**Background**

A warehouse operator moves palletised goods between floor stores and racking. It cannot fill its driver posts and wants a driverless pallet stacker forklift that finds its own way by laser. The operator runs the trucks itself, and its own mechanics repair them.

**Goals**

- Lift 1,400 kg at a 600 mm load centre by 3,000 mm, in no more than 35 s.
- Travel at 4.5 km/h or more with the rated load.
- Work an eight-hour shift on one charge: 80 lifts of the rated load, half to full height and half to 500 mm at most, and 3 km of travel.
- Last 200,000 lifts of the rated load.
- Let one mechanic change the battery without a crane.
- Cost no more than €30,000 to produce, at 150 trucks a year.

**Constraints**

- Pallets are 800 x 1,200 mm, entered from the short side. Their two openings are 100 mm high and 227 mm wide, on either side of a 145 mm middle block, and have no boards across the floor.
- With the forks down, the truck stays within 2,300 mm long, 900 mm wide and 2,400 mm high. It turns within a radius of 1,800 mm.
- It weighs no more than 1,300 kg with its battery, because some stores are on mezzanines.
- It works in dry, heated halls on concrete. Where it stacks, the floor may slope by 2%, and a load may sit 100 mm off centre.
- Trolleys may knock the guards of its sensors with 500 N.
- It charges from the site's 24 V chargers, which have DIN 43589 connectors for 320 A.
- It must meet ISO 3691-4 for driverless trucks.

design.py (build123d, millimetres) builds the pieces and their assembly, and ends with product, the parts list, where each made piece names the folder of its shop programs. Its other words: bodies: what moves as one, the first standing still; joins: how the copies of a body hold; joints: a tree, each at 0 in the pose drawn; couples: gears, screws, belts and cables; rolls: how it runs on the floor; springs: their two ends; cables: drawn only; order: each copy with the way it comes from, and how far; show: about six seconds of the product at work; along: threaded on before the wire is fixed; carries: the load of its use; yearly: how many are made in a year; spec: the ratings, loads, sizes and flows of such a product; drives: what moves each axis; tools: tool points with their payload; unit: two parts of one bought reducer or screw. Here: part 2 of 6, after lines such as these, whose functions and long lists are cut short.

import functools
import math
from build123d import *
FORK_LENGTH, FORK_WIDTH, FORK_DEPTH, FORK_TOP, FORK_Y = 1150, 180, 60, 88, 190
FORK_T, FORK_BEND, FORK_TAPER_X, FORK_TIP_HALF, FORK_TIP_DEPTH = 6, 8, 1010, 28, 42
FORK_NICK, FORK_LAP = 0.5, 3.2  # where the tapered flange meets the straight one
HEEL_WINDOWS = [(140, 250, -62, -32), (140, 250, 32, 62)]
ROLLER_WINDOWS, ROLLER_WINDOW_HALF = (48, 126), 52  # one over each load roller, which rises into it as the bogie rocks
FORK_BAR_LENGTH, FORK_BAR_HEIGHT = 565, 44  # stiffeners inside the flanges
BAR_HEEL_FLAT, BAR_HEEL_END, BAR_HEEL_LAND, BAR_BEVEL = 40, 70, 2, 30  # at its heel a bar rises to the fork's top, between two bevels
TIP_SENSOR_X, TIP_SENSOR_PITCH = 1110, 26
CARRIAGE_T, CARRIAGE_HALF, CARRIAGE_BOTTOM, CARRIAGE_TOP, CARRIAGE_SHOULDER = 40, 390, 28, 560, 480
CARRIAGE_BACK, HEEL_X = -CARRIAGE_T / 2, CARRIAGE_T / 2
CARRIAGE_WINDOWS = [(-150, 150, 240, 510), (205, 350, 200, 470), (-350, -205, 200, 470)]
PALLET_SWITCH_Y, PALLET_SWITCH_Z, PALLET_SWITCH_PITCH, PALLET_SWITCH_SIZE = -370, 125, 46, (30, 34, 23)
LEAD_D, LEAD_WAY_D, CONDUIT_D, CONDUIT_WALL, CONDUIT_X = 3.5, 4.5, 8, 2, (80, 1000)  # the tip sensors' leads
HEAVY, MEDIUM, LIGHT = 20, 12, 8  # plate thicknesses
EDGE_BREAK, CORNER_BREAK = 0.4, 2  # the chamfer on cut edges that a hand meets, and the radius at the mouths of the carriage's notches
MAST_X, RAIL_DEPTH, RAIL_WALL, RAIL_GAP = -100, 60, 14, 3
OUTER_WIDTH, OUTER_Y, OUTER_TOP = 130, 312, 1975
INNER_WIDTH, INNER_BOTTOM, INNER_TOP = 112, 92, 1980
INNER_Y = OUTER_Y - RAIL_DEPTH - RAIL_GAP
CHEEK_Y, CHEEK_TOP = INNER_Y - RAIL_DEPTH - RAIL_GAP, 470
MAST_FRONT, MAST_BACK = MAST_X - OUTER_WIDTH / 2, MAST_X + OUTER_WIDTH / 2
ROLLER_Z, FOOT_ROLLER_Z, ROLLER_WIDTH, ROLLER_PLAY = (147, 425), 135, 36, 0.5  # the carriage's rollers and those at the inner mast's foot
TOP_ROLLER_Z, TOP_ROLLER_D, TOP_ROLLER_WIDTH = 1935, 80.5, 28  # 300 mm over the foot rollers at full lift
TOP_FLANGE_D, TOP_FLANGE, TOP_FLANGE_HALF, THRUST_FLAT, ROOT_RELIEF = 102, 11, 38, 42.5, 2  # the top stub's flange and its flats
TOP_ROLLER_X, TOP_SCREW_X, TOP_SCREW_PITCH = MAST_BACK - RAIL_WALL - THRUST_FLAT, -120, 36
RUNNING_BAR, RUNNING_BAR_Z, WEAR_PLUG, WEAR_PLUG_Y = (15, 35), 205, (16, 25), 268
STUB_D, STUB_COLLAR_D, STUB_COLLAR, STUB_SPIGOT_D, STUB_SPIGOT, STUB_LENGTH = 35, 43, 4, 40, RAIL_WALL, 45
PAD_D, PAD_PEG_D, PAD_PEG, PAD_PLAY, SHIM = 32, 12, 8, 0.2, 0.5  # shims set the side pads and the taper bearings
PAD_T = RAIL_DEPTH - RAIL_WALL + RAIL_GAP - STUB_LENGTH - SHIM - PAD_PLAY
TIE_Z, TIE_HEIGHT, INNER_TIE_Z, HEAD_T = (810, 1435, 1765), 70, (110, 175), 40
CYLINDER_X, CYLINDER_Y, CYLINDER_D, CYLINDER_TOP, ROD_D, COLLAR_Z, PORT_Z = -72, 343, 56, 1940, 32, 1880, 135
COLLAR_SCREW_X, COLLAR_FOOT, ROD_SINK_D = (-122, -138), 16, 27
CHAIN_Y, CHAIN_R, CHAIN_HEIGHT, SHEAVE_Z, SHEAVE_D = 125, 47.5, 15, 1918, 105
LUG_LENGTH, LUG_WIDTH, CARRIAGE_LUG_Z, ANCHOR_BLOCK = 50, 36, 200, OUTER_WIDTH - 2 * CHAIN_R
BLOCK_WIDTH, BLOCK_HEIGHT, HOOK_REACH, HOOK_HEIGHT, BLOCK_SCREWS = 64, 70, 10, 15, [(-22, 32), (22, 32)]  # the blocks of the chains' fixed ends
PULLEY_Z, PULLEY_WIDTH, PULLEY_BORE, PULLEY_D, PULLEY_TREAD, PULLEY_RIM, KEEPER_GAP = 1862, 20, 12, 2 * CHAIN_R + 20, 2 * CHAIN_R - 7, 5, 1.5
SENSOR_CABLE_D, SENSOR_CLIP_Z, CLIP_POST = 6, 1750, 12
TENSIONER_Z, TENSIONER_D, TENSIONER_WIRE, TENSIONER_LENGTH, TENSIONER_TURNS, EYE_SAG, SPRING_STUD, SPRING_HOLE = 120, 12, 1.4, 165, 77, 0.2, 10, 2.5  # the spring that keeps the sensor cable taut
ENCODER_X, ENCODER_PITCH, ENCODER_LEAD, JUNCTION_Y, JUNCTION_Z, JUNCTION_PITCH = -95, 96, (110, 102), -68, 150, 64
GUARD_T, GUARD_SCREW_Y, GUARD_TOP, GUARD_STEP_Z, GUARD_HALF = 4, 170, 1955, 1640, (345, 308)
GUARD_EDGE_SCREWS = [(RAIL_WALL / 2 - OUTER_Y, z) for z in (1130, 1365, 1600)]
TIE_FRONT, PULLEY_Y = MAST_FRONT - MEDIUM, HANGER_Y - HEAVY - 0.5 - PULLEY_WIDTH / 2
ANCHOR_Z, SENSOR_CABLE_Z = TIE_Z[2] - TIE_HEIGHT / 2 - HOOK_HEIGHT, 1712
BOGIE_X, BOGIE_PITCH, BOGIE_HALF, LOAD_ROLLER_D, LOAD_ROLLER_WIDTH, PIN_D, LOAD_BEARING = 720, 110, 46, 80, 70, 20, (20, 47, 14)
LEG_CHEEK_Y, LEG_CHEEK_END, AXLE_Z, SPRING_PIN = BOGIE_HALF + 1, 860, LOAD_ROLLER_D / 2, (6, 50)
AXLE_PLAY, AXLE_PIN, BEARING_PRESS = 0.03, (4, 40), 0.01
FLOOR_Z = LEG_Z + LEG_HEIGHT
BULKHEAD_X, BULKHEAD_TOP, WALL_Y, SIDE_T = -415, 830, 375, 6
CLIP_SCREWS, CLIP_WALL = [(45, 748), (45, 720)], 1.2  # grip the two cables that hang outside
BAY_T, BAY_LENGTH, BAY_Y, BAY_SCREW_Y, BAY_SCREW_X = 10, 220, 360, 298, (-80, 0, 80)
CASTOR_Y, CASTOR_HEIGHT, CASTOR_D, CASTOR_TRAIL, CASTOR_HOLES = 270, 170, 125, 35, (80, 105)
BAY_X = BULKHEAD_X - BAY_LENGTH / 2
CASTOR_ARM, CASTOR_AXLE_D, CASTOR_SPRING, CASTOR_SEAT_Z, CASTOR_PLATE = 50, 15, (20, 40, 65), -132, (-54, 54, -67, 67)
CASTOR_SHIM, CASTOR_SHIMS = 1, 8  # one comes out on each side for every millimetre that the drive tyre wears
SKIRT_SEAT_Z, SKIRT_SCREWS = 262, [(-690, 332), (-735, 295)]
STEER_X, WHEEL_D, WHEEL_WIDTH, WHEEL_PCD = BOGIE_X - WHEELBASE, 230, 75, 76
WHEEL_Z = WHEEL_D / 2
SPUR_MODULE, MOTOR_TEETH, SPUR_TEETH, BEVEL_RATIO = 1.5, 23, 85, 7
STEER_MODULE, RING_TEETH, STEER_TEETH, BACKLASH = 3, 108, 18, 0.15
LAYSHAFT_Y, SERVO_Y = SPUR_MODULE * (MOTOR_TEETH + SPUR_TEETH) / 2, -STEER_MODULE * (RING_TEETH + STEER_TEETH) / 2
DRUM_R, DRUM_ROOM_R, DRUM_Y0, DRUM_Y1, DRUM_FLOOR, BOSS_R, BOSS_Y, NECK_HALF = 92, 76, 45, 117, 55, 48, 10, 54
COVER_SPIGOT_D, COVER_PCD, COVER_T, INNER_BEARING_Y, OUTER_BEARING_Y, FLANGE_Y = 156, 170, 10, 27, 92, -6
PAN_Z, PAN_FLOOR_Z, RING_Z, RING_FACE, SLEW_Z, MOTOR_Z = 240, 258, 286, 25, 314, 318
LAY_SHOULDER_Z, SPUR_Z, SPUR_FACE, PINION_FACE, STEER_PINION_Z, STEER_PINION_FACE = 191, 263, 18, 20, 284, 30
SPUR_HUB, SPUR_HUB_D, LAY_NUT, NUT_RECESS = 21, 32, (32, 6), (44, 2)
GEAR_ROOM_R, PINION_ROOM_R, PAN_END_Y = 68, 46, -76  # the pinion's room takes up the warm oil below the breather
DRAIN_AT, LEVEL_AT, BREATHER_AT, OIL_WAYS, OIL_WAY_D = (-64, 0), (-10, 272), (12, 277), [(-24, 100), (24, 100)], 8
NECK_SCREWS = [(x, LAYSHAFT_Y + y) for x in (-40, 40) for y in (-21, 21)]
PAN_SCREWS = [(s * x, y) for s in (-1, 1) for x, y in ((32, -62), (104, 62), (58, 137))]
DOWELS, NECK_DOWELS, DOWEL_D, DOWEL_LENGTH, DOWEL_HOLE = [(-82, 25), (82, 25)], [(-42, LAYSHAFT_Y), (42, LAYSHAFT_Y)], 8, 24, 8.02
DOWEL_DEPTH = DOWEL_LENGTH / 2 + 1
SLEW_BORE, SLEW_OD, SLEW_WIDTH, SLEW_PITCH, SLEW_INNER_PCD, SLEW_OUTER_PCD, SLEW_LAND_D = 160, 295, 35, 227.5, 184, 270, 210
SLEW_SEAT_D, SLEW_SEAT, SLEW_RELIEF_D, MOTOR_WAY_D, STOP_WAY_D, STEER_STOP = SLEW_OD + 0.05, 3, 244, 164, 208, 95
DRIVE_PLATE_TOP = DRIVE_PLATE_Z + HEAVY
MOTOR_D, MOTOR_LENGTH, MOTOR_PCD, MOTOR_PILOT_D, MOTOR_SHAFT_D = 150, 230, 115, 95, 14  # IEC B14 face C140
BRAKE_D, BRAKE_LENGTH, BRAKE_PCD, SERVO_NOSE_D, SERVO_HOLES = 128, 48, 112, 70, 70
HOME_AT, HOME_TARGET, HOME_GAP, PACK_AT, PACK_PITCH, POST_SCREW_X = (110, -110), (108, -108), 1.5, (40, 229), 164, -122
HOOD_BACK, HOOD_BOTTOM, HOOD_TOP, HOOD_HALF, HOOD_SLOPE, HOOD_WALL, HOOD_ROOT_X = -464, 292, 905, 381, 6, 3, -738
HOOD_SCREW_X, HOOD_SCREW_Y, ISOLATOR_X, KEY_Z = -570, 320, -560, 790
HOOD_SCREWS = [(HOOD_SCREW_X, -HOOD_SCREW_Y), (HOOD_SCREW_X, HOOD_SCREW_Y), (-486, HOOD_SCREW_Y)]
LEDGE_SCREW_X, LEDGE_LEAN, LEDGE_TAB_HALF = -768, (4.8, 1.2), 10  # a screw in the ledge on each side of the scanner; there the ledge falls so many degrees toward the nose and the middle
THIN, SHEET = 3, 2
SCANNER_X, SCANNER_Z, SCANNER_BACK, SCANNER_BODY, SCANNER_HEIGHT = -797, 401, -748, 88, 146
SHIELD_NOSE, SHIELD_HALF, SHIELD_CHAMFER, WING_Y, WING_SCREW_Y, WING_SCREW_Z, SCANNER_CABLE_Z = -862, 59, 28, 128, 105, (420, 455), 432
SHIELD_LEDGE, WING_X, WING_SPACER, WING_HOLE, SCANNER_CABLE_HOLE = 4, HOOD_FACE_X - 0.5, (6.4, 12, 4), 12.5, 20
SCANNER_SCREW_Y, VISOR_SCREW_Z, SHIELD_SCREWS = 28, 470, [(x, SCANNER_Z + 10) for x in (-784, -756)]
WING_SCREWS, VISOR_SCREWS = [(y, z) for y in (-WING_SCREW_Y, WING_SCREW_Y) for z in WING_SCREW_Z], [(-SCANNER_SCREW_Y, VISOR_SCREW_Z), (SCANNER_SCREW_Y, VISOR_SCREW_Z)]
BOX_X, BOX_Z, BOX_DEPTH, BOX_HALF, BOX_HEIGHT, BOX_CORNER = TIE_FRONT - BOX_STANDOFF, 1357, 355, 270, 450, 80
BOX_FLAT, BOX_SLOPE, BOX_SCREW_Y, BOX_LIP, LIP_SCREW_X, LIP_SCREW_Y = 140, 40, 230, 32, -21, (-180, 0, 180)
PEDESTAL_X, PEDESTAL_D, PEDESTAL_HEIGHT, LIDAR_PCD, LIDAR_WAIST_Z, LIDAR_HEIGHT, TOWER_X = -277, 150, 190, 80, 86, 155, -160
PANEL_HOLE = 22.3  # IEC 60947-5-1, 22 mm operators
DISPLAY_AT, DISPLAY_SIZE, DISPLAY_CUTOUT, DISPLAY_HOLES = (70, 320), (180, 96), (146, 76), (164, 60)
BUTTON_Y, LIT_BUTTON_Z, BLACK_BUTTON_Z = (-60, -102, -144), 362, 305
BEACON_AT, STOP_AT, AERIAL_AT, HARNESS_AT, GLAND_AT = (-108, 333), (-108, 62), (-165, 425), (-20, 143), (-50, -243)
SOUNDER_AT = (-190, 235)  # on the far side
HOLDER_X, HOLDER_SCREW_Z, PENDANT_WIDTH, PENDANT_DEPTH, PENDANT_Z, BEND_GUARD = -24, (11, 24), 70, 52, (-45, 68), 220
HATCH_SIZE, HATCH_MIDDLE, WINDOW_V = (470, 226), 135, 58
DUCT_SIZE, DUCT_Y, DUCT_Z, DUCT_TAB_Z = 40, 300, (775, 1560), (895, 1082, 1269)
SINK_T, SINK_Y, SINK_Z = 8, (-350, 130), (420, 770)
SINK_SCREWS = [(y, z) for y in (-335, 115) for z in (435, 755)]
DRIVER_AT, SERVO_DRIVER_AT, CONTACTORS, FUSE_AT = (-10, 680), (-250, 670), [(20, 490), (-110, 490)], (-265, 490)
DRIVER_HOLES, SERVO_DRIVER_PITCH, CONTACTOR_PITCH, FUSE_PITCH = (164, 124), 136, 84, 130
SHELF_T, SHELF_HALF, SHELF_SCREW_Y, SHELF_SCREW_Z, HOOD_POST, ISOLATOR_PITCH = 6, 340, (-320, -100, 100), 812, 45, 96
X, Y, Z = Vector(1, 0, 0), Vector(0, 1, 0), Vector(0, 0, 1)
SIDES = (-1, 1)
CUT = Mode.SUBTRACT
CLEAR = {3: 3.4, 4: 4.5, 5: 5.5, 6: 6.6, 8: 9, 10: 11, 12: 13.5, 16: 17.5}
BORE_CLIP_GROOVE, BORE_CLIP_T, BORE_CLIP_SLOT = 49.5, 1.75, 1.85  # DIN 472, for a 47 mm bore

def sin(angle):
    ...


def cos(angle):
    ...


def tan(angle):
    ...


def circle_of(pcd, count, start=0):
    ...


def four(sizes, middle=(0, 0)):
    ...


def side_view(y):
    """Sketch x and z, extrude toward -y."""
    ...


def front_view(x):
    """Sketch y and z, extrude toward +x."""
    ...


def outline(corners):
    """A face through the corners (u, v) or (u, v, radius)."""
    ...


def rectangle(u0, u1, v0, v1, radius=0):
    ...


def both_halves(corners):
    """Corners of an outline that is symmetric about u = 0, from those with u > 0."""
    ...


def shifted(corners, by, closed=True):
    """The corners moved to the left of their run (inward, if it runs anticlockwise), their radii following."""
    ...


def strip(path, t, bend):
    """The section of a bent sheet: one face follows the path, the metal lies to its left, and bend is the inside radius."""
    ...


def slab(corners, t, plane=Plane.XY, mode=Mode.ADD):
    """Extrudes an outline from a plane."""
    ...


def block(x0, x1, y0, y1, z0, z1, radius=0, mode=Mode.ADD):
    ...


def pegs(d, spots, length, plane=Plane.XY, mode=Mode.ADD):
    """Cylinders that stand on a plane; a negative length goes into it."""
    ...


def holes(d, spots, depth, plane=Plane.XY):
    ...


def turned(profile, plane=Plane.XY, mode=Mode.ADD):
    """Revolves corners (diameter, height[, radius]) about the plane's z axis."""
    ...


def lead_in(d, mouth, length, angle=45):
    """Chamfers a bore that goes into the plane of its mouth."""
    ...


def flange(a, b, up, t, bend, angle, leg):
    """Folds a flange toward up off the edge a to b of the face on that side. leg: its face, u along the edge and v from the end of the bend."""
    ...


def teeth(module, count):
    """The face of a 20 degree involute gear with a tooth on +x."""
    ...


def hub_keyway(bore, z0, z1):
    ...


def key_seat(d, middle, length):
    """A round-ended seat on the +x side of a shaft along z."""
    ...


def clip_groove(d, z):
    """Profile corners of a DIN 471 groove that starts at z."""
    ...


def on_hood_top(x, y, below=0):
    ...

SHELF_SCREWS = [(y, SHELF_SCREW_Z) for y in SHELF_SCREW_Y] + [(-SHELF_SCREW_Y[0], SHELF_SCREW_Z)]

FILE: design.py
def make_castor_shim():
    """Slotted, so that it pulls out behind the side panel once the castor's screws are slackened"""
    r, (x, y) = CLEAR[10] / 2, four(CASTOR_HOLES)[-1]
    with BuildPart() as shim:
        block(*CASTOR_PLATE, 0, CASTOR_SHIM, 4)
        for side in SIDES:
            block(side * x - r, side * x + r, CASTOR_PLATE[2] - 2 * r, y + r, 0, CASTOR_SHIM, r, CUT)
    return shim.part


def make_skirt_bracket():
    y = BAY_Y - BAY_T
    with BuildPart() as bracket:
        slab([(-560, y), (-702, y, 14), (-758, 302, 14), (-742, 274, 14), (-560, 296, 8)], MEDIUM)
        holes(CLEAR[10], SKIRT_SCREWS, MEDIUM)
    return bracket.part


def on_shelf(x, y):
    """The shelf's top, under this place of the hood's top."""
    return on_hood_top(x, y, HOOD_WALL + HOOD_POST)


def make_shelf():
    """Carries the hood's posts and the isolator."""
    tip = on_shelf(HOOD_SCREW_X - 25, 0).origin
    corner = (BULKHEAD_X, tip.Z + (BULKHEAD_X - tip.X) * tan(HOOD_SLOPE))
    with BuildPart() as shelf:
        slab(strip([(BULKHEAD_X, SHELF_SCREW_Z - 16), corner, (tip.X, tip.Z)], SHELF_T, SHELF_T), 2 * SHELF_HALF, side_view(SHELF_HALF))
        holes(CLEAR[8], SHELF_SCREWS, -SHELF_T, front_view(BULKHEAD_X))
        for spot in HOOD_SCREWS:
            holes(6, [(0, 0)], -SHELF_T, on_shelf(*spot))
        holes(6, [(0, side * ISOLATOR_PITCH / 2) for side in SIDES], -SHELF_T, on_shelf(ISOLATOR_X, 0))
        slab(rectangle(-14, 14, -32, 32, 6), SHELF_T, on_shelf(ISOLATOR_X, 0).offset(-SHELF_T), CUT)  # for the isolator's studs
    return shelf.part


SINK_TAPS = [*four(DRIVER_HOLES, DRIVER_AT), *((SERVO_DRIVER_AT[0], SERVO_DRIVER_AT[1] + s * SERVO_DRIVER_PITCH / 2) for s in SIDES),
             *((y + s * CONTACTOR_PITCH / 2, z) for y, z in CONTACTORS for s in SIDES), *((FUSE_AT[0] + s * FUSE_PITCH / 2, FUSE_AT[1]) for s in SIDES)]


def make_heat_plate():
    with BuildPart() as plate:
        slab(rectangle(*SINK_Y, *SINK_Z, 8), SINK_T)
        holes(CLEAR[8], SINK_SCREWS, SINK_T)
        holes(6, SINK_TAPS, SINK_T)
    return plate.part


# ======================================================================== Mast and carriage


def channel(width, length):
    """Rolled mast section with its back on y = 0; square roots and parallel flanges"""
    w, t = width / 2, RAIL_WALL
    slab([(-w, 0), (w, 0), (w, RAIL_DEPTH), (w - t, RAIL_DEPTH), (w - t, t), (t - w, t), (t - w, RAIL_DEPTH), (-w, RAIL_DEPTH)], length)


def outer_rail(side):
    nose, web = front_view(side * OUTER_WIDTH / 2), side_view(0)
    with BuildPart() as rail:
        channel(OUTER_WIDTH, OUTER_TOP - FLOOR_Z)
        holes(WEAR_PLUG[0], [(OUTER_Y - WEAR_PLUG_Y, TOP_ROLLER_Z - FLOOR_Z)], -side * RAIL_WALL, nose)
        holes(6, [(side * (MAST_X - x), COLLAR_Z + MEDIUM / 2 - FLOOR_Z) for x in COLLAR_SCREW_X], -RAIL_WALL, web)
        holes(CLEAR[10], [(side * (MAST_X - TOP_SCREW_X), TOP_ROLLER_Z + k * TOP_SCREW_PITCH / 2 - FLOOR_Z) for k in SIDES], -RAIL_WALL, web)
        if side < 0:
            holes(6, [(OUTER_Y + y, z - FLOOR_Z) for y, z in GUARD_EDGE_SCREWS], 18, nose)
    return rail.part


def make_near_outer_rail():
    return outer_rail(-1)


def make_far_outer_rail():
    return outer_rail(1)


def make_inner_rail():
    with BuildPart() as rail:
        channel(INNER_WIDTH, INNER_TOP - INNER_BOTTOM)
        holes(STUB_SPIGOT_D, [(0, FOOT_ROLLER_Z - INNER_BOTTOM)], -RAIL_WALL, side_view(0))
    return rail.part


def make_running_bar():
    """Wear plate, welded along the inner rail's back. It runs between the outer rail's top roller and its wear plug, so that the piston rods guide nothing."""
    t, width = RUNNING_BAR
    with BuildPart() as bar:
        block(-t / 2, t / 2, -width / 2, width / 2, 0, INNER_TOP - RUNNING_BAR_Z)
    return bar.part


def tie_bar():
    slab(rectangle(-OUTER_Y, OUTER_Y, -TIE_HEIGHT / 2, TIE_HEIGHT / 2, 3), MEDIUM)
    holes(6, [(side * GUARD_SCREW_Y, 0) for side in SIDES], MEDIUM)
    holes(8, [(side * BOX_SCREW_Y, 0) for side in SIDES], MEDIUM)


def make_mast_tie():
    with BuildPart() as tie:
        tie_bar()
        holes(8, [(DUCT_Y, 0)], MEDIUM)
    return tie.part


def clip_eye(d):
    """The cable's middle in a P-clip: beside the screw, and off the wall."""
    return d / 2 + 7, d / 2 + CLIP_WALL


SENSOR_CLIP_Y = PULLEY_Y + clip_eye(SENSOR_CABLE_D)[0]


def make_anchor_tie():
    """Welded all round to both outer rails; the chains' fixed ends pull up on its lower edge."""
    with BuildPart() as tie:
        tie_bar()
        holes(10, [(side * CHAIN_Y + y, ANCHOR_Z + z - TIE_Z[2]) for side in SIDES for y, z in BLOCK_SCREWS], MEDIUM)
        holes(4, [(SENSOR_CLIP_Y, SENSOR_CLIP_Z - TIE_Z[2])], MEDIUM)
    return tie.part


def make_inner_tie():
    y = INNER_Y - RAIL_DEPTH
    with BuildPart() as tie:
        slab(rectangle(-y, y, *INNER_TIE_Z), MEDIUM)
    return tie.part


def make_mast_head():
    half = [(MAST_FRONT + 6, 300, 20), (CYLINDER_X - 30, CYLINDER_Y + 28, 40), (MAST_BACK - 3, CYLINDER_Y + 28, 32)]
    with BuildPart() as head:
        slab(half + [(x, -y, r) for x, y, r in half[::-1]], HEAD_T)
        with Locations([(CYLINDER_X, side * CYLINDER_Y, HEAD_T) for side in SIDES]):
            CounterSinkHole(CLEAR[12] / 2, ROD_SINK_D / 2, counter_sink_angle=90)
    return head.part


KEEPERS = circle_of(PULLEY_D + 2 * KEEPER_GAP + SPRING_PIN[0], 4, 45)[:2]  # two pins over the pulley keep the cable in its groove


def make_sheave_hanger():
    """About the sheave's axis."""
    pulley = PULLEY_Z - SHEAVE_Z
    with BuildPart() as hanger:
        slab(both_halves([(24, pulley - 24, 20), (55, -28, 20), (55, INNER_TOP - SHEAVE_Z)]), HEAVY)
        holes(STUB_SPIGOT_D, [(0, 0)], HEAVY)
        holes(10, [(0, pulley)], HEAVY)
        holes(SPRING_PIN[0], [(x, pulley + z) for x, z in KEEPERS], HEAVY)
    return hanger.part


def make_chain_lug():
    """About the anchor's hole."""
    near = OUTER_WIDTH / 2 - CHAIN_R
    with BuildPart() as lug:
        slab(rectangle(-near, LUG_LENGTH - near, -LUG_WIDTH / 2, LUG_WIDTH / 2, 2), HEAVY)
        holes(CLEAR[16], [(0, 0)], HEAVY)
    return lug.part


def make_anchor_block():
    """Goes on once the inner mast is in. Its hook takes the chain's pull under the anchor tie, so its screws carry no shear."""
    h = ANCHOR_BLOCK / 2
    with BuildPart() as anchor:
        slab([(-h - HOOK_REACH, 0), (h, 0), (h, BLOCK_HEIGHT), (-h, BLOCK_HEIGHT), (-h, HOOK_HEIGHT), (-h - HOOK_REACH, HOOK_HEIGHT)], BLOCK_WIDTH, side_view(BLOCK_WIDTH / 2))
        holes(CLEAR[16], [(0, 0)], BLOCK_HEIGHT)
        holes(CLEAR[10], BLOCK_SCREWS, ANCHOR_BLOCK, front_view(-h))
    return anchor.part


def make_cylinder_foot():
    with BuildPart() as foot:
        slab(rectangle(-45, 28, OUTER_Y - CYLINDER_Y, CYLINDER_Y - OUTER_Y, 3), HEAVY)
        holes(20.5, [(0, 0)], HEAVY)
    return foot.part


def make_cylinder_collar():
    """A hook round the barrel, screwed to the rail's web."""
    r, root, end = CYLINDER_D / 2 + 0.4, OUTER_Y - CYLINDER_Y, COLLAR_SCREW_X[-1] - CYLINDER_X - 10
    with BuildPart() as collar:
        slab([(end, root), (-r, root), (-r, r, r), (r, r, r), (r, root), (r + 8, root), (r + 8, r + 8, r + 8), (-r - 8, r + 8, r + 8), (-r - 8, root + COLLAR_FOOT, 5), (end, root + COLLAR_FOOT, 3)], MEDIUM)
        holes(CLEAR[6], [(x - CYLINDER_X, MEDIUM / 2) for x in COLLAR_SCREW_X], -COLLAR_FOOT, side_view(root))
    return collar.part


STUB_CLIP_Z, STUB_SEAT_D = STUB_COLLAR + ROLLER_WIDTH, STUB_D - 0.04
STUB_END = [*clip_groove(STUB_SEAT_D, STUB_CLIP_Z), (STUB_SEAT_D, STUB_LENGTH - 1), (STUB_D - 2, STUB_LENGTH), (PAD_PEG_D, STUB_LENGTH), (PAD_PEG_D, STUB_LENGTH - PAD_PEG - 3), (0, STUB_LENGTH - PAD_PEG - 3)]


def make_stub():
    """Its spigot fits a bored seat and is welded on both sides, dressed flush where the side pads pass; a guide roller or a sheave slides on, between the collar and a circlip."""
    spigot = STUB_SPIGOT_D - 0.02
    with BuildPart() as stub:
        turned([(0, -STUB_SPIGOT), (spigot - 2, -STUB_SPIGOT), (spigot, 1 - STUB_SPIGOT), (spigot, 0), (STUB_COLLAR_D, 0), (STUB_COLLAR_D, STUB_COLLAR), (STUB_SEAT_D, STUB_COLLAR), *STUB_END])
    return stub.part


TOP_SEAT_Z = STUB_CLIP_Z - TOP_ROLLER_WIDTH
TOP_STUB_PROFILE = [(0, 0), (TOP_FLANGE_D - 2, 0), (TOP_FLANGE_D, 1), (TOP_FLANGE_D, TOP_FLANGE), (STUB_COLLAR_D, TOP_FLANGE), (STUB_COLLAR_D, TOP_SEAT_Z), (STUB_SEAT_D, TOP_SEAT_Z), *STUB_END]
TOP_FLATS = rectangle(-TOP_FLANGE_D / 2 - 2 * ROOT_RELIEF, THRUST_FLAT, -TOP_FLANGE_HALF, TOP_FLANGE_HALF)


def make_top_stub():
    """Drops into the outer rail once the inner mast is in. A flat on its flange lies against the rail's rear flange and passes on the roller's 17 kN; two screws hold it to the web."""
    with BuildPart() as stub:
        slab(TOP_FLATS, STUB_LENGTH)
        chamfer(stub.faces().sort_by(Axis.Z)[0].edges(), ROOT_RELIEF)
        turned(TOP_STUB_PROFILE, mode=Mode.INTERSECT)
        holes(10, [(TOP_SCREW_X - TOP_ROLLER_X, k * TOP_SCREW_PITCH / 2) for k in SIDES], TOP_FLANGE)
    return stub.part


def make_side_pad():
    """Rubs on the rail's web and takes the side thrust."""
    peg = PAD_PEG_D + 0.08
    with BuildPart() as pad:
        turned([(0, -PAD_PEG), (peg - 2, -PAD_PEG), (peg, 1 - PAD_PEG), (peg, 0), (PAD_D, 0), (PAD_D, PAD_T - 1), (PAD_D - 2, PAD_T), (0, PAD_T)])
    return pad.part


def make_pad_shim():
    """Backs the whole of a side pad"""
    with BuildPart() as shim:
        pegs(PAD_D, [(0, 0)], SHIM)
        holes(PAD_PEG_D + 0.5, [(0, 0)], SHIM)
    return shim.part


SHEAVE_BEARING = (35, 62, 14)
SHEAVE_TREAD, SHEAVE_RIM = 2 * CHAIN_R - CHAIN_HEIGHT, 6


def make_sheave():
    seat, width, w = SHEAVE_BEARING[1] - BEARING_PRESS, SHEAVE_BEARING[2], ROLLER_WIDTH
    with BuildPart() as sheave:
        turned([(seat + 1, 0), (SHEAVE_D, 0), (SHEAVE_D, SHEAVE_RIM), (SHEAVE_TREAD, SHEAVE_RIM), (SHEAVE_TREAD, w - SHEAVE_RIM), (SHEAVE_D, w - SHEAVE_RIM), (SHEAVE_D, w), (seat + 1, w),
                (seat, w - 0.5), (seat, w - width), (seat - 6, w - width), (seat - 6, width), (seat, width), (seat, 0.5)])
    return sheave.part


def sleeve(bore, outside, length):
    with BuildPart() as ring:
        turned([(bore, 0), (outside, 0), (outside, length), (bore, length)])
    return ring.part


def make_sheave_spacer():
    return sleeve(STUB_D + 0.2, 42, ROLLER_WIDTH - 2 * SHEAVE_BEARING[2])


def make_cable_pulley():
    w, bore = PULLEY_WIDTH, PULLEY_BORE + 0.2
    with BuildPart() as pulley:
        turned([(bore, 0), (PULLEY_D, 0), (PULLEY_D, PULLEY_RIM), (PULLEY_TREAD, PULLEY_RIM), (PULLEY_TREAD, w - PULLEY_RIM), (PULLEY_D, w - PULLEY_RIM), (PULLEY_D, w), (bore, w)])
    return pulley.part


GUARD_SCREWS = [(side * GUARD_SCREW_Y, z) for z in TIE_Z for side in SIDES]
BOX_SCREWS = [(side * BOX_SCREW_Y, z) for z in TIE_Z[1:] for side in SIDES]
DUCT_SCREWS = [(DUCT_Y, z) for z in TIE_Z[:2]]
GUARD_OUTLINE = both_halves([(GUARD_HALF[0], TIE_Z[0] - 30, 10), (GUARD_HALF[0], GUARD_STEP_Z - 20, 10), (GUARD_HALF[1], GUARD_STEP_Z + 25, 10), (GUARD_HALF[1], GUARD_TOP - 25, 10), (GUARD_HALF[1] - 22, GUARD_TOP, 10)])
GUARD_WAYS = BOX_SCREWS + DUCT_SCREWS + [(PULLEY_Y, SENSOR_CABLE_Z)]


def make_mast_guard():
    with BuildPart() as guard:
        slab(GUARD_OUTLINE, GUARD_T)
        holes(7, GUARD_SCREWS + GUARD_EDGE_SCREWS, GUARD_T)
        holes(24, GUARD_WAYS, GUARD_T)
    return guard.part


PALLET_SWITCH_SCREWS = [(PALLET_SWITCH_Y, PALLET_SWITCH_Z + s * PALLET_SWITCH_PITCH / 2) for s in SIDES]
JUNCTION_SCREWS = [(JUNCTION_Y + s * JUNCTION_PITCH / 2, JUNCTION_Z) for s in SIDES]
TENSIONER_Y = PULLEY_Y + SENSOR_CABLE_D / 2
LEG_WAY, LEG_WAY_R = FORK_WIDTH / 2 - FORK_T - HEAVY, 4  # half the room between a fork's bars, and its corners in the carriage plate
# The conduit lies in the fork's bend, on the bar; the lead's way through the carriage plate lies against the same bend
BEND_Y, BEND_Z, CONDUIT_ANGLE = FORK_Y - FORK_WIDTH / 2 + FORK_T + FORK_BEND, FORK_TOP - FORK_T - FORK_BEND, 30
(CONDUIT_Y, LEAD_Z), (LEAD_WAY_Y, LEAD_WAY_Z) = ((BEND_Y - (FORK_BEND - d / 2) * cos(CONDUIT_ANGLE), BEND_Z + (FORK_BEND - d / 2) * sin(CONDUIT_ANGLE)) for d in (CONDUIT_D, LEAD_WAY_D))


def make_carriage_plate():
    """An open frame; z = 0 is its back. It backs the forks' flanges and bars in full; the two leads' ways are drilled after welding."""
    with BuildPart() as plate:
        slab(both_halves([(CARRIAGE_HALF, CARRIAGE_BOTTOM, 5), (CARRIAGE_HALF, CARRIAGE_SHOULDER, 60), (CARRIAGE_HALF - 70, CARRIAGE_TOP, 60)]), CARRIAGE_T)
        for y in (-FORK_Y, FORK_Y):
            slab(rectangle(y - LEG_WAY, y + LEG_WAY, 0, FORK_TOP - FORK_T, LEG_WAY_R), CARRIAGE_T, mode=CUT)
        holes(LEAD_WAY_D, [(side * LEAD_WAY_Y, LEAD_WAY_Z) for side in SIDES], CARRIAGE_T)
        for window in CARRIAGE_WINDOWS:
            slab(rectangle(*window, 25), CARRIAGE_T, mode=CUT)
        holes(4, PALLET_SWITCH_SCREWS + JUNCTION_SCREWS, 12)
        holes(5, [(TENSIONER_Y, TENSIONER_Z)], 15)
        high, wide = (size / 2 + 2 for size in PALLET_SWITCH_SIZE[:2])
        slab(rectangle(-CARRIAGE_HALF - 10, PALLET_SWITCH_Y + wide, PALLET_SWITCH_Z - high, PALLET_SWITCH_Z + high, 3), CARRIAGE_T, mode=CUT)  # the switch lies below the face
        corners = [(y + side * LEG_WAY, CARRIAGE_BOTTOM) for y in (-FORK_Y, FORK_Y) for side in SIDES] + [(-CARRIAGE_HALF, PALLET_SWITCH_Z + side * high) for side in SIDES]
        fillet([plate.edges().filter_by(Axis.Z).sort_by_distance(corner)[0] for corner in corners], CORNER_BREAK)
    return plate.part


def make_carriage_cheek():
    front = MAST_X - 35
    with BuildPart() as cheek:
        slab([(front, INNER_BOTTOM, 20), (CARRIAGE_BACK, INNER_BOTTOM), (CARRIAGE_BACK, CHEEK_TOP), (front, CHEEK_TOP, 20)], HEAVY)
        holes(STUB_SPIGOT_D, [(MAST_X, z) for z in ROLLER_Z], HEAVY)
    return cheek.part


def make_fork():
    """An inverted channel with a tapered tip; z = 0 is its top. Each tapered flange laps past the straight one's end, and the seam is welded and dressed, so that a pallet's block slides on."""
    w, down = FORK_WIDTH / 2 - FORK_T - FORK_BEND, FORK_DEPTH - FORK_T - FORK_BEND
    corner, tip = FORK_TAPER_X + 8, FORK_LENGTH - 6
    straight = corner - FORK_NICK
    with BuildPart() as fork:
        slab([(0, -w), (corner, -w), (tip, -FORK_TIP_HALF), (tip, FORK_TIP_HALF), (corner, w), (0, w)], FORK_T, Plane.XY.offset(-FORK_T))
        flange((0, -w, -FORK_T), (straight, -w, -FORK_T), -Z, FORK_T, FORK_BEND, 90, outline(rectangle(0, straight, 0, down)))
        flange((straight, w, -FORK_T), (0, w, -FORK_T), -Z, FORK_T, FORK_BEND, 90, outline(rectangle(0, straight, 0, down)))
        root, end = Vector(corner, w, -FORK_T), Vector(tip, FORK_TIP_HALF, -FORK_T)
        root += (end - root).normalized() * FORK_NICK
        length, low = (end - root).length, FORK_TIP_DEPTH - FORK_T - FORK_BEND
        leg = [(0, 0), (length, 0), (length + FORK_LAP, FORK_LAP), (length + FORK_LAP, down), (0, low, 6)]
        flange(end, root, -Z, FORK_T, FORK_BEND, 90, outline(leg))
        flange((root.X, -root.Y, root.Z), (end.X, -end.Y, end.Z), -Z, FORK_T, FORK_BEND, 90, outline([(length - u, *rest) for u, *rest in leg]))
        for window in HEEL_WINDOWS:
            block(*window, -FORK_T, 0, 12, CUT)
        for side, length in zip(SIDES, ROLLER_WINDOWS):
            x = BOGIE_X + side * BOGIE_PITCH / 2 - HEEL_X
            block(x - length / 2, x + length / 2, -ROLLER_WINDOW_HALF, ROLLER_WINDOW_HALF, -FORK_T, 0, 12, CUT)
        holes(4, [(TIP_SENSOR_X, s * TIP_SENSOR_PITCH / 2) for s in SIDES], -FORK_T)
    return fork.part


BAR_HEEL_HEIGHT, BAR_BEVEL_DEPTH = FORK_DEPTH - FORK_T, (HEAVY - BAR_HEEL_LAND) / 2
BAR_BEVEL_FOOT = BAR_HEEL_HEIGHT - BAR_BEVEL_DEPTH / tan(BAR_BEVEL)


def fork_bar_blank():
    with BuildPart() as bar:
        slab([(0, 0), (FORK_BAR_LENGTH - 60, 0), (FORK_BAR_LENGTH, FORK_BAR_HEIGHT - 22), (FORK_BAR_LENGTH, FORK_BAR_HEIGHT),
              (BAR_HEEL_END, FORK_BAR_HEIGHT), (BAR_HEEL_FLAT, BAR_HEEL_HEIGHT), (0, BAR_HEEL_HEIGHT)], HEAVY)
    return bar.part


def make_fork_bar():
    """Its heel ties the fork's top to the carriage plate. The bevel toward the leg is filled with weld, flush with the leg's way; the other clears the fork's bend and passes the lead"""
    with BuildPart() as bar:
        add(fork_bar_blank())
        for face, land in ((0, BAR_BEVEL_DEPTH), (HEAVY, HEAVY - BAR_BEVEL_DEPTH)):
            slab([(BAR_BEVEL_FOOT, face), (BAR_HEEL_HEIGHT, face), (BAR_HEEL_HEIGHT, land)], FORK_BAR_LENGTH, front_view(0), CUT)
    return bar.part


def make_lead_conduit():
    """Takes a tip sensor's lead past the leg and its rollers"""
    return sleeve(CONDUIT_D - 2 * CONDUIT_WALL, CONDUIT_D, CONDUIT_X[1] - CONDUIT_X[0])


# ======================================================================== Drive unit

AXLE = Plane((0, 0, WHEEL_Z), x_dir=Z, z_dir=Y)  # z along the wheel's axle, x upward
# Taper roller bearings 30207 and 30205, face to face on the axle, and two 30204, back to back on the layshaft: bore, outside, width in all, of the cone, of the cup
# Shims behind the 30207's and the lower 30204's cups set the bevel gears' backlash and mounting distance; one in the cover and one between the layshaft's cones set the bearings' play.
INNER_BEARING, OUTER_BEARING, LAY_BEARING = (35, 72, 18.25, 17, 15), (25, 52, 16.25, 15, 13), (20, 47, 15.25, 14, 12)
AXLE_SEAL, CROWN_BORE, CROWN_SHRINK, LEAD_IN = (40, 62, 7), 32, 0.05, 1  # the crown wheel is shrunk on, and holds 860 N m without its key
SEAL_Y, SEAL_SHOULDER_D, SEAL_LEAD_IN, SEAL_LEAD_ANGLE = BOSS_Y + 4, 54, 2, 30  # the seal is pressed in from the oil side, down to a shoulder
CROWN_Y, OUTER_CUP_Y = INNER_BEARING_Y + INNER_BEARING[2], OUTER_BEARING_Y + OUTER_BEARING[2]
AXLE_SHOULDER_Y = CROWN_Y - INNER_BEARING[3]
SPUR_HUB_Z, LAY_NUT_Z, INNER_SEAT_Y = SPUR_Z - SPUR_HUB, SPUR_Z + SPUR_FACE - NUT_RECESS[1], INNER_BEARING_Y - SHIM
LOWER_CUP_Z, UPPER_CUP_Z = LAY_SHOULDER_Z + LAY_BEARING[2], SPUR_HUB_Z - LAY_BEARING[2]  # their backs
LAY_CLIP_Z = (LOWER_CUP_Z + SHIM, UPPER_CUP_Z - BORE_CLIP_T)
LAY_GROOVE_Z = (LAY_CLIP_Z[0] + BORE_CLIP_T - BORE_CLIP_SLOT, LAY_CLIP_Z[1])
LAY_SPACER_Z, LAY_SEAT_DEPTH = LAY_SHOULDER_Z + LAY_BEARING[3], 56
LAY_SPACER = SPUR_HUB_Z - LAY_BEARING[3] - SHIM - LAY_SPACER_Z
CROWN_KEY, LAY_KEY, MOTOR_KEY, SERVO_KEY = ((CROWN_Y + OUTER_BEARING_Y) / 2, 40), ((SPUR_HUB_Z + LAY_NUT_Z) / 2, 32), (SPUR_Z + PINION_FACE / 2, 16), (STEER_PINION_Z + STEER_PINION_FACE / 2, 25)
COVER_SCREWS, COVER_SPIGOT, LAY_THROAT_D, CAST_DRAFT = circle_of(COVER_PCD, 6, 30), 9, 46, 1.5
O_RING, O_RING_Y, O_RING_GROOVE = (152, 2.5), DRUM_Y1 - 4.5, 3.4


def housing_body(stock=0):
    """The gear housing's outside: a drum round the crown wheel, a neck for the layshaft and a boss that reaches into the wheel."""
    top, depth = PAN_Z - WHEEL_Z + stock, DRUM_Y1 - DRUM_Y0 + stock
    with BuildPart() as body:
        with BuildSketch(AXLE.offset(DRUM_Y1 + stock)) as face:
            Circle(DRUM_R)
            add(outline(rectangle(0, top + depth * tan(CAST_DRAFT) * bool(stock), -NECK_HALF, NECK_HALF, 5)))
            fillet([v for v in face.vertices() if abs(math.hypot(v.X, v.Y) - DRUM_R) < 0.01 and abs(abs(v.Y) - NECK_HALF) < 0.01], 12)
        extrude(amount=-depth, taper=CAST_DRAFT)
        turned([(0, BOSS_Y), (2 * BOSS_R - 3, BOSS_Y), (2 * BOSS_R, DRUM_Y0, 5), (2 * BOSS_R + 12, DRUM_Y0), (2 * BOSS_R + 12, DRUM_Y0 + 1), (0, DRUM_Y0 + 1)], AXLE)
    return body.part


HOUSING_ROOM = [(0, DRUM_FLOOR), (2 * DRUM_ROOM_R - 3, DRUM_FLOOR, 3), (2 * DRUM_ROOM_R, DRUM_Y1)]

def make_gear_housing():
    """One bore holds both of the layshaft's cups; a circlip backs each."""
    with BuildPart() as housing:
        add(housing_body(2))
        block(-DRUM_R, DRUM_R, 0, DRUM_Y1, 0, PAN_Z, mode=Mode.INTERSECT)
        turned([*HOUSING_ROOM, (0, DRUM_Y1)], AXLE, CUT)
        for d, y in ((COVER_SPIGOT_D, DRUM_Y1 - COVER_SPIGOT - 1), (INNER_BEARING[1], INNER_SEAT_Y), (AXLE_SEAL[1], SEAL_Y), (SEAL_SHOULDER_D, BOSS_Y)):
            holes(d, [(0, 0)], DRUM_Y1 - y, AXLE.offset(y))
        lead_in(COVER_SPIGOT_D, AXLE.offset(DRUM_Y1), LEAD_IN)
        lead_in(INNER_BEARING[1], AXLE.offset(DRUM_FLOOR), LEAD_IN)
        lead_in(AXLE_SEAL[1], AXLE.offset(INNER_SEAT_Y), SEAL_LEAD_IN, SEAL_LEAD_ANGLE)
        holes(6, COVER_SCREWS, -18, AXLE.offset(DRUM_Y1))
        top = Plane.XY.offset(PAN_Z)
        holes(LAY_BEARING[1], [(0, LAYSHAFT_Y)], -LAY_SEAT_DEPTH, top)
        lead_in(LAY_BEARING[1], Plane((0, LAYSHAFT_Y, PAN_Z)), LEAD_IN)
        for z in LAY_GROOVE_Z:
            holes(BORE_CLIP_GROOVE, [(0, LAYSHAFT_Y)], BORE_CLIP_SLOT, Plane.XY.offset(z))
        holes(10, NECK_SCREWS, -26, top)
        holes(DOWEL_HOLE, NECK_DOWELS, -DOWEL_DEPTH, top)
        holes(OIL_WAY_D, OIL_WAYS, -60, top)
    return housing.part


def make_housing_cover():
    """Carries the axle's outer bearing and the drain plug. Heights are along the axle."""
    spigot, seat, y = COVER_SPIGOT_D - 0.16, OUTER_BEARING[1], OUTER_CUP_Y + SHIM
    groove = [(d, O_RING_Y + side * O_RING_GROOVE / 2) for d, side in ((spigot, -1), (O_RING[0], -1), (O_RING[0], 1), (spigot, 1))]
    with BuildPart() as cover:
        turned([(0, y + 7), (44, y + 7), (44, y), (seat, y), (seat, OUTER_BEARING_Y + 0.5), (seat + 1, OUTER_BEARING_Y), (68, OUTER_BEARING_Y), (68, DRUM_Y1 - COVER_SPIGOT),
                (spigot - 1, DRUM_Y1 - COVER_SPIGOT), (spigot, DRUM_Y1 - COVER_SPIGOT + 0.5), *groove, (spigot, DRUM_Y1), (2 * DRUM_R, DRUM_Y1), (2 * DRUM_R, DRUM_Y1 + COVER_T - 1), (2 * DRUM_R - 2, DRUM_Y1 + COVER_T), (0, DRUM_Y1 + COVER_T)])
        holes(CLEAR[6], COVER_SCREWS, COVER_T, Plane.XY.offset(DRUM_Y1))
        holes(12, [DRAIN_AT], COVER_T + COVER_SPIGOT, Plane.XY.offset(DRUM_Y1 - COVER_SPIGOT))
    return cover.part


AXLE_CLIP_Y, WHEEL_WEB, WHEEL_BORE, AXLE_FLANGE = OUTER_BEARING_Y + OUTER_BEARING[3], 12, 50, (100, 14)
WHEEL_SCREWS = circle_of(WHEEL_PCD, 5)


def make_wheel_axle():
    (flange_d, flange_t), spigot, crown = AXLE_FLANGE, WHEEL_BORE - 0.04, CROWN_BORE + CROWN_SHRINK
    seat, end = INNER_BEARING[0] + BEARING_PRESS, OUTER_BEARING[0] + BEARING_PRESS
    with BuildPart() as axle:
        turned([(0, FLANGE_Y - 10), (spigot - 2, FLANGE_Y - 10), (spigot, FLANGE_Y - 9), (spigot, FLANGE_Y), (flange_d, FLANGE_Y), (flange_d, FLANGE_Y + flange_t), (AXLE_SEAL[0], FLANGE_Y + flange_t),
                (AXLE_SEAL[0], AXLE_SHOULDER_Y - 1), (AXLE_SEAL[0] - 1, AXLE_SHOULDER_Y), (seat, AXLE_SHOULDER_Y), (seat, CROWN_Y - 1), (crown, CROWN_Y - 0.2), (crown, OUTER_BEARING_Y - 1.2), (crown - 1, OUTER_BEARING_Y - 0.2), (end, OUTER_BEARING_Y - 0.2),
                *clip_groove(end, AXLE_CLIP_Y), (end, AXLE_CLIP_Y + 4), (end - 2, AXLE_CLIP_Y + 5), (0, AXLE_CLIP_Y + 5)])
        key_seat(CROWN_BORE, *CROWN_KEY)
        holes(12, WHEEL_SCREWS, flange_t, Plane.XY.offset(FLANGE_Y))
    return axle.part


PAN_OUTLINE = both_halves([(42, PAN_END_Y, 16), (122, 60, 18), (65, 152, 18)])
PAN_ROOM = [(GEAR_ROOM_R, (0, LAYSHAFT_Y)), (PINION_ROOM_R, (0, 0))]
PAN_PORTS = [(12, 10.5, LEVEL_AT), (10, 9, BREATHER_AT)]  # fine thread, drill, place


def make_gear_pan():
    """Holds the first gear stage; its faces are sealed with liquid gasket. One bath of 0.9 l fills the housing and the pan up to the level plug, over all four taper bearings."""
    with BuildPart() as pan:
        slab(PAN_OUTLINE, RING_Z - PAN_Z, Plane.XY.offset(PAN_Z))
        for r, middle in PAN_ROOM:
            holes(2 * r, [middle], RING_Z - PAN_FLOOR_Z, Plane.XY.offset(PAN_FLOOR_Z))
        under = Plane.XY.offset(PAN_Z)
        holes(LAY_THROAT_D, [(0, LAYSHAFT_Y)], RING_Z - PAN_Z, under)
        holes(CLEAR[10], NECK_SCREWS + PAN_SCREWS, RING_Z - PAN_Z, under)
        holes(DOWEL_HOLE, DOWELS, -DOWEL_DEPTH, Plane.XY.offset(RING_Z))
        holes(18, NECK_SCREWS, -8, Plane.XY.offset(PAN_FLOOR_Z))
        holes(DOWEL_HOLE, NECK_DOWELS, DOWEL_DEPTH, under)
        holes(OIL_WAY_D, OIL_WAYS, PAN_FLOOR_Z - PAN_Z, under)
        for thread, way, spot in PAN_PORTS:
            holes(thread, [spot], -14, side_view(PAN_END_Y))
            holes(way, [spot], PAN_END_Y, side_view(PAN_END_Y))
    return pan.part


def gear(module, count, face, bore):
    with BuildPart() as wheel:
        extrude(teeth(module, count), amount=face, dir=Z)
        holes(bore, [(0, 0)], face)
        hub_keyway(bore, 0, face)
    return wheel.part


def make_motor_pinion():
    """The first stage has straight teeth"""
    return gear(SPUR_MODULE, MOTOR_TEETH, PINION_FACE, MOTOR_SHAFT_D)


def spur_blank(bore):
    """The spur gear's section before it is hobbed; its hub reaches down to the upper bearing."""
    tip, (recess, depth) = SPUR_MODULE * (SPUR_TEETH + 2), NUT_RECESS
    return [(bore, -SPUR_HUB), (SPUR_HUB_D - 4, -SPUR_HUB), (SPUR_HUB_D, 2 - SPUR_HUB), (SPUR_HUB_D, 0), (tip, 0), (tip, SPUR_FACE), (recess, SPUR_FACE), (recess, SPUR_FACE - depth), (bore, SPUR_FACE - depth)]


def make_spur_gear():
    bore = LAY_BEARING[0]
    with BuildPart() as wheel:
        add(gear(SPUR_MODULE, SPUR_TEETH, SPUR_FACE, bore))
        turned([*spur_blank(bore)[:4], (bore, 0)])
        hub_keyway(bore, -SPUR_HUB, 0)
        holes(NUT_RECESS[0], [(0, 0)], -NUT_RECESS[1], Plane.XY.offset(SPUR_FACE))
    return wheel.part


def make_steering_pinion():
    return gear(STEER_MODULE, STEER_TEETH, STEER_PINION_FACE, 20)


def make_layshaft_spacer():
    return sleeve(LAY_BEARING[0] + 0.2, 27, LAY_SPACER)


SLEW_INNER_SCREWS, SLEW_OUTER_SCREWS, MOTOR_SCREWS = circle_of(SLEW_INNER_PCD, 12), circle_of(SLEW_OUTER_PCD, 12), circle_of(MOTOR_PCD, 4)
RING_BORE, RING_SINK, MOTOR_PILOT, RING_PILOT_D, MOTOR_SEAT_D = 44, 11, 3, SLEW_BORE - 0.06, MOTOR_PILOT_D + 0.05
TARGET_DEPTH = 11


def make_ring_gear():
    """The steering gear; it is also the motor's flange and the pan's lid."""
    under = Plane.XY.offset(RING_Z)
    with BuildPart() as ring:
        extrude(under * teeth(STEER_MODULE, RING_TEETH), amount=RING_FACE, dir=Z)
        pegs(SLEW_LAND_D, [(0, 0)], SLEW_Z - RING_Z, under)
        pegs(RING_PILOT_D, [(0, 0)], MOTOR_Z - RING_Z, under)
        holes(MOTOR_SEAT_D, [(0, 0)], -MOTOR_PILOT - 1, Plane.XY.offset(MOTOR_Z))
        for d, spots in ((RING_BORE, [(0, 0)]), (CLEAR[10], SLEW_INNER_SCREWS), (CLEAR[8], MOTOR_SCREWS), (10, PAN_SCREWS)):
            holes(d, spots, MOTOR_Z - RING_Z, under)
        holes(18, SLEW_INNER_SCREWS, RING_SINK, under)
        holes(15, MOTOR_SCREWS, RING_SINK, under)
        holes(DOWEL_HOLE, DOWELS, DOWEL_DEPTH, under)
        holes(4, [HOME_TARGET], -TARGET_DEPTH, under.offset(RING_FACE))  # for the screw whose head the home switch sees
    return ring.part


DRIVE_PLATE_SCREWS = [(BAY_X - STEER_X + x, side * BAY_SCREW_Y) for x in BAY_SCREW_X for side in SIDES]
SERVO_SCREWS = four((SERVO_HOLES, SERVO_HOLES), (0, SERVO_Y))
PACK_SCREWS = [(PACK_AT[0] + s * PACK_PITCH / 2, PACK_AT[1]) for s in SIDES]
POST_SCREWS = [(POST_SCREW_X, side * WING_SCREW_Y + dy) for side in SIDES for dy in (-11, 11)]


def drive_plate_blank():
    """A screw head on the slewing ring runs in the wide half of the motor's way, whose ends stop the steering."""
    back, end = BULKHEAD_X - STEER_X - 1, STEER_STOP + math.degrees(math.asin(CAP_HEAD[10][0] / SLEW_INNER_PCD))
    half = [(back, BAY_SCREW_Y + 20, 5), (back - BAY_LENGTH + 1, BAY_SCREW_Y + 20, 15), (-70, 255, 60), (-162, 125, 40)]
    with BuildPart() as plate:
        slab(half + [(x, -y, r) for x, y, r in half[::-1]], HEAVY)
        with BuildSketch():
            Circle(STOP_WAY_D / 2)
            add(outline([(0, 0), *((2 * STOP_WAY_D * cos(a), 2 * STOP_WAY_D * sin(a)) for a in (end, 180, -end))]), mode=CUT)
            Circle(MOTOR_WAY_D / 2)
        extrude(amount=HEAVY, mode=CUT)
        for d, spots in ((SERVO_NOSE_D, [(0, SERVO_Y)]), (10, SLEW_OUTER_SCREWS + PACK_SCREWS), (CLEAR[10], DRIVE_PLATE_SCREWS), (6, SERVO_SCREWS + POST_SCREWS), (12, [HOME_AT])):
            holes(d, spots, HEAVY)
    return plate.part


def make_drive_plate():
    """The seats of the slewing ring and of the servo fix the steering gears' centre distance."""
    with BuildPart() as plate:
        add(drive_plate_blank())
        holes(SLEW_SEAT_D, [(0, 0)], SLEW_SEAT)
        holes(SLEW_RELIEF_D, [(0, 0)], SLEW_SEAT + 1)
    return plate.part


# ======================================================================== Scanner guard

POST_T = 6
POST_X = WING_X + WING_SPACER[2]


def make_scanner_post():
    """Stands behind the hood and takes the guard's screws, on steel spacers that pass the hood."""
    foot = STEER_X + POST_SCREW_X - POST_X
    with BuildPart() as post:
        slab(strip([(0, WING_SCREW_Z[1] + 20 - DRIVE_PLATE_TOP), (0, 0), (foot + 10, 0)], POST_T, POST_T), 44, side_view(22))
        holes(CLEAR[6], [(foot, -11), (foot, 11)], POST_T)
        holes(6, [(0, z - DRIVE_PLATE_TOP) for z in WING_SCREW_Z], POST_T, Plane.YZ)
    return post.part


def make_ledge_tab():
    """Welded to a scanner post; the hood's ledge is screwed down on it"""
    w, root = LEDGE_TAB_HALF, (POST_X - LEDGE_SCREW_X - HOOD_WALL * sin(LEDGE_LEAN[0])) / cos(LEDGE_LEAN[0])
    with BuildPart() as tab:
        slab([(-w, -w, POST_T), (root, -w), (root, w), (-w, w, POST_T)], POST_T)
        holes(6, [(0, 0)], POST_T)
    return tab.part


SHIELD_PATH = [(WING_X - THIN, -WING_Y), (WING_X - THIN, -SHIELD_HALF), (SHIELD_NOSE + SHIELD_CHAMFER, -SHIELD_HALF), (SHIELD_NOSE, SHIELD_CHAMFER - SHIELD_HALF)]


def make_scanner_shield():
    low, high = SCANNER_Z, SCANNER_Z + SCANNER_BODY - 2
    with BuildPart() as shield:
        slab(strip([(x, -y) for x, y in SHIELD_PATH] + SHIELD_PATH[::-1], THIN, THIN), high - low, Plane.XY.offset(low))
        fillet([edge for edge in shield.edges().filter_by(Axis.X) if abs(edge.center().Y) > WING_Y - 1], 18)
        holes(CLEAR[6], WING_SCREWS, -THIN, front_view(WING_X))
        holes(CLEAR[4], SHIELD_SCREWS, 2 * SHIELD_HALF, side_view(SHIELD_HALF))
        slab(both_halves([(13, low + 16, 6), (13, low + 44, 3), (6, low + 44, 3), (6, high - 12, 5)]), THIN, front_view(SHIELD_NOSE), CUT)  # shows the scanner's lamps
    return shield.part


def make_shield_floor():
    """The shield stands on it, inside a narrow ledge."""
    y, x = SHIELD_HALF + SHIELD_LEDGE, SHIELD_NOSE - SHIELD_LEDGE
    cut = SHIELD_CHAMFER + SHIELD_LEDGE * (2 - math.sqrt(2))
    with BuildPart() as floor:
        slab([(SCANNER_BACK, -y, THIN), (SCANNER_BACK, y, THIN), (x + cut, y, 10), (x, y - cut, 10), (x, cut - y, 10), (x + cut, -y, 10)], THIN)
    return floor.part


def make_scanner_visor():
    """A ring over the scanner's head, on a strap behind it."""
    edge, z, w, r = SCANNER_BACK - THIN, SCANNER_Z + SCANNER_HEIGHT + 1, 40, 50
    with BuildPart() as visor:
        slab([(edge, -w), (edge, w), (edge - 22, r, 30), (SCANNER_X - r, r, r), (SCANNER_X - r, -r, r), (edge - 22, -r, 30)], THIN, Plane.XY.offset(z))
        flange((edge, -w, z), (edge, w, z), -Z, THIN, THIN, 90, outline([(0, 0), (2 * w, 0), (2 * w, z - VISOR_SCREW_Z + 9, 5), (0, z - VISOR_SCREW_Z + 9, 5)]))
        holes(44, [(SCANNER_X, 0)], THIN, Plane.XY.offset(z))
        holes(CLEAR[5], VISOR_SCREWS, THIN, front_view(SCANNER_BACK))
    return visor.part


# ======================================================================== Control box

SLOPE = Plane(Vector(-BOX_FLAT, 0, 0) + Vector(-cos(BOX_SLOPE), 0, sin(BOX_SLOPE)) * HATCH_MIDDLE, x_dir=-Y, z_dir=(-sin(BOX_SLOPE), 0, -cos(BOX_SLOPE)))
LIT_BUTTONS, BLACK_BUTTONS = [(y, LIT_BUTTON_Z) for y in BUTTON_Y], [(y, BLACK_BUTTON_Z) for y in BUTTON_Y]
HOLDER_SCREWS, LIP_SCREWS = [(HOLDER_X, z) for z in HOLDER_SCREW_Z], [(LIP_SCREW_X, y) for y in LIP_SCREW_Y]
BOX_PLAN = [(0, -BOX_HALF), (0, BOX_HALF), (-BOX_DEPTH, BOX_HALF, BOX_CORNER), (-BOX_DEPTH, -BOX_HALF, BOX_CORNER)]


def make_box_wrap():
    """Front and both sides in one sheet, its lower edge following the slope."""
    with BuildPart() as shape:
        slab(BOX_PLAN, BOX_HEIGHT)
        split(bisect_by=SLOPE, keep=Keep.BOTTOM)
    skin = Shell([f for f in shape.faces() if abs(f.normal_at().Z) < 0.01 and f.normal_at().X < 0.5])
    with BuildPart() as wrap:
        add(Solid.thicken(skin, -SHEET))
        front, near, far = front_view(-BOX_DEPTH), side_view(SHEET - BOX_HALF), side_view(BOX_HALF)
        holes(PANEL_HOLE, LIT_BUTTONS + BLACK_BUTTONS, SHEET, front)
        (y, z), (w, h) = DISPLAY_AT, DISPLAY_CUTOUT
        slab(rectangle(y - w / 2, y + w / 2, z - h / 2, z + h / 2, 2), SHEET, front, CUT)
        holes(CLEAR[4], four(DISPLAY_HOLES, DISPLAY_AT), SHEET, front)
        holes(PANEL_HOLE, [BEACON_AT, STOP_AT], SHEET, near)
        holes(16.3, [AERIAL_AT], SHEET, near)
        holes(CLEAR[4], HOLDER_SCREWS, SHEET, near)
        holes(PANEL_HOLE, [BEACON_AT, STOP_AT, HARNESS_AT, SOUNDER_AT], SHEET, far)
    return wrap.part


def make_box_top():
    with BuildPart() as top:
        slab([(0, y) if not r else (x, y, r) for x, y, r in shifted(BOX_PLAN, SHEET)], THIN)
        holes(PEDESTAL_D - 24, [(PEDESTAL_X, 0)], THIN)
        holes(PANEL_HOLE, [(TOWER_X, 0)], THIN)
        holes(CLEAR[4], LIP_SCREWS, THIN)
    return top.part
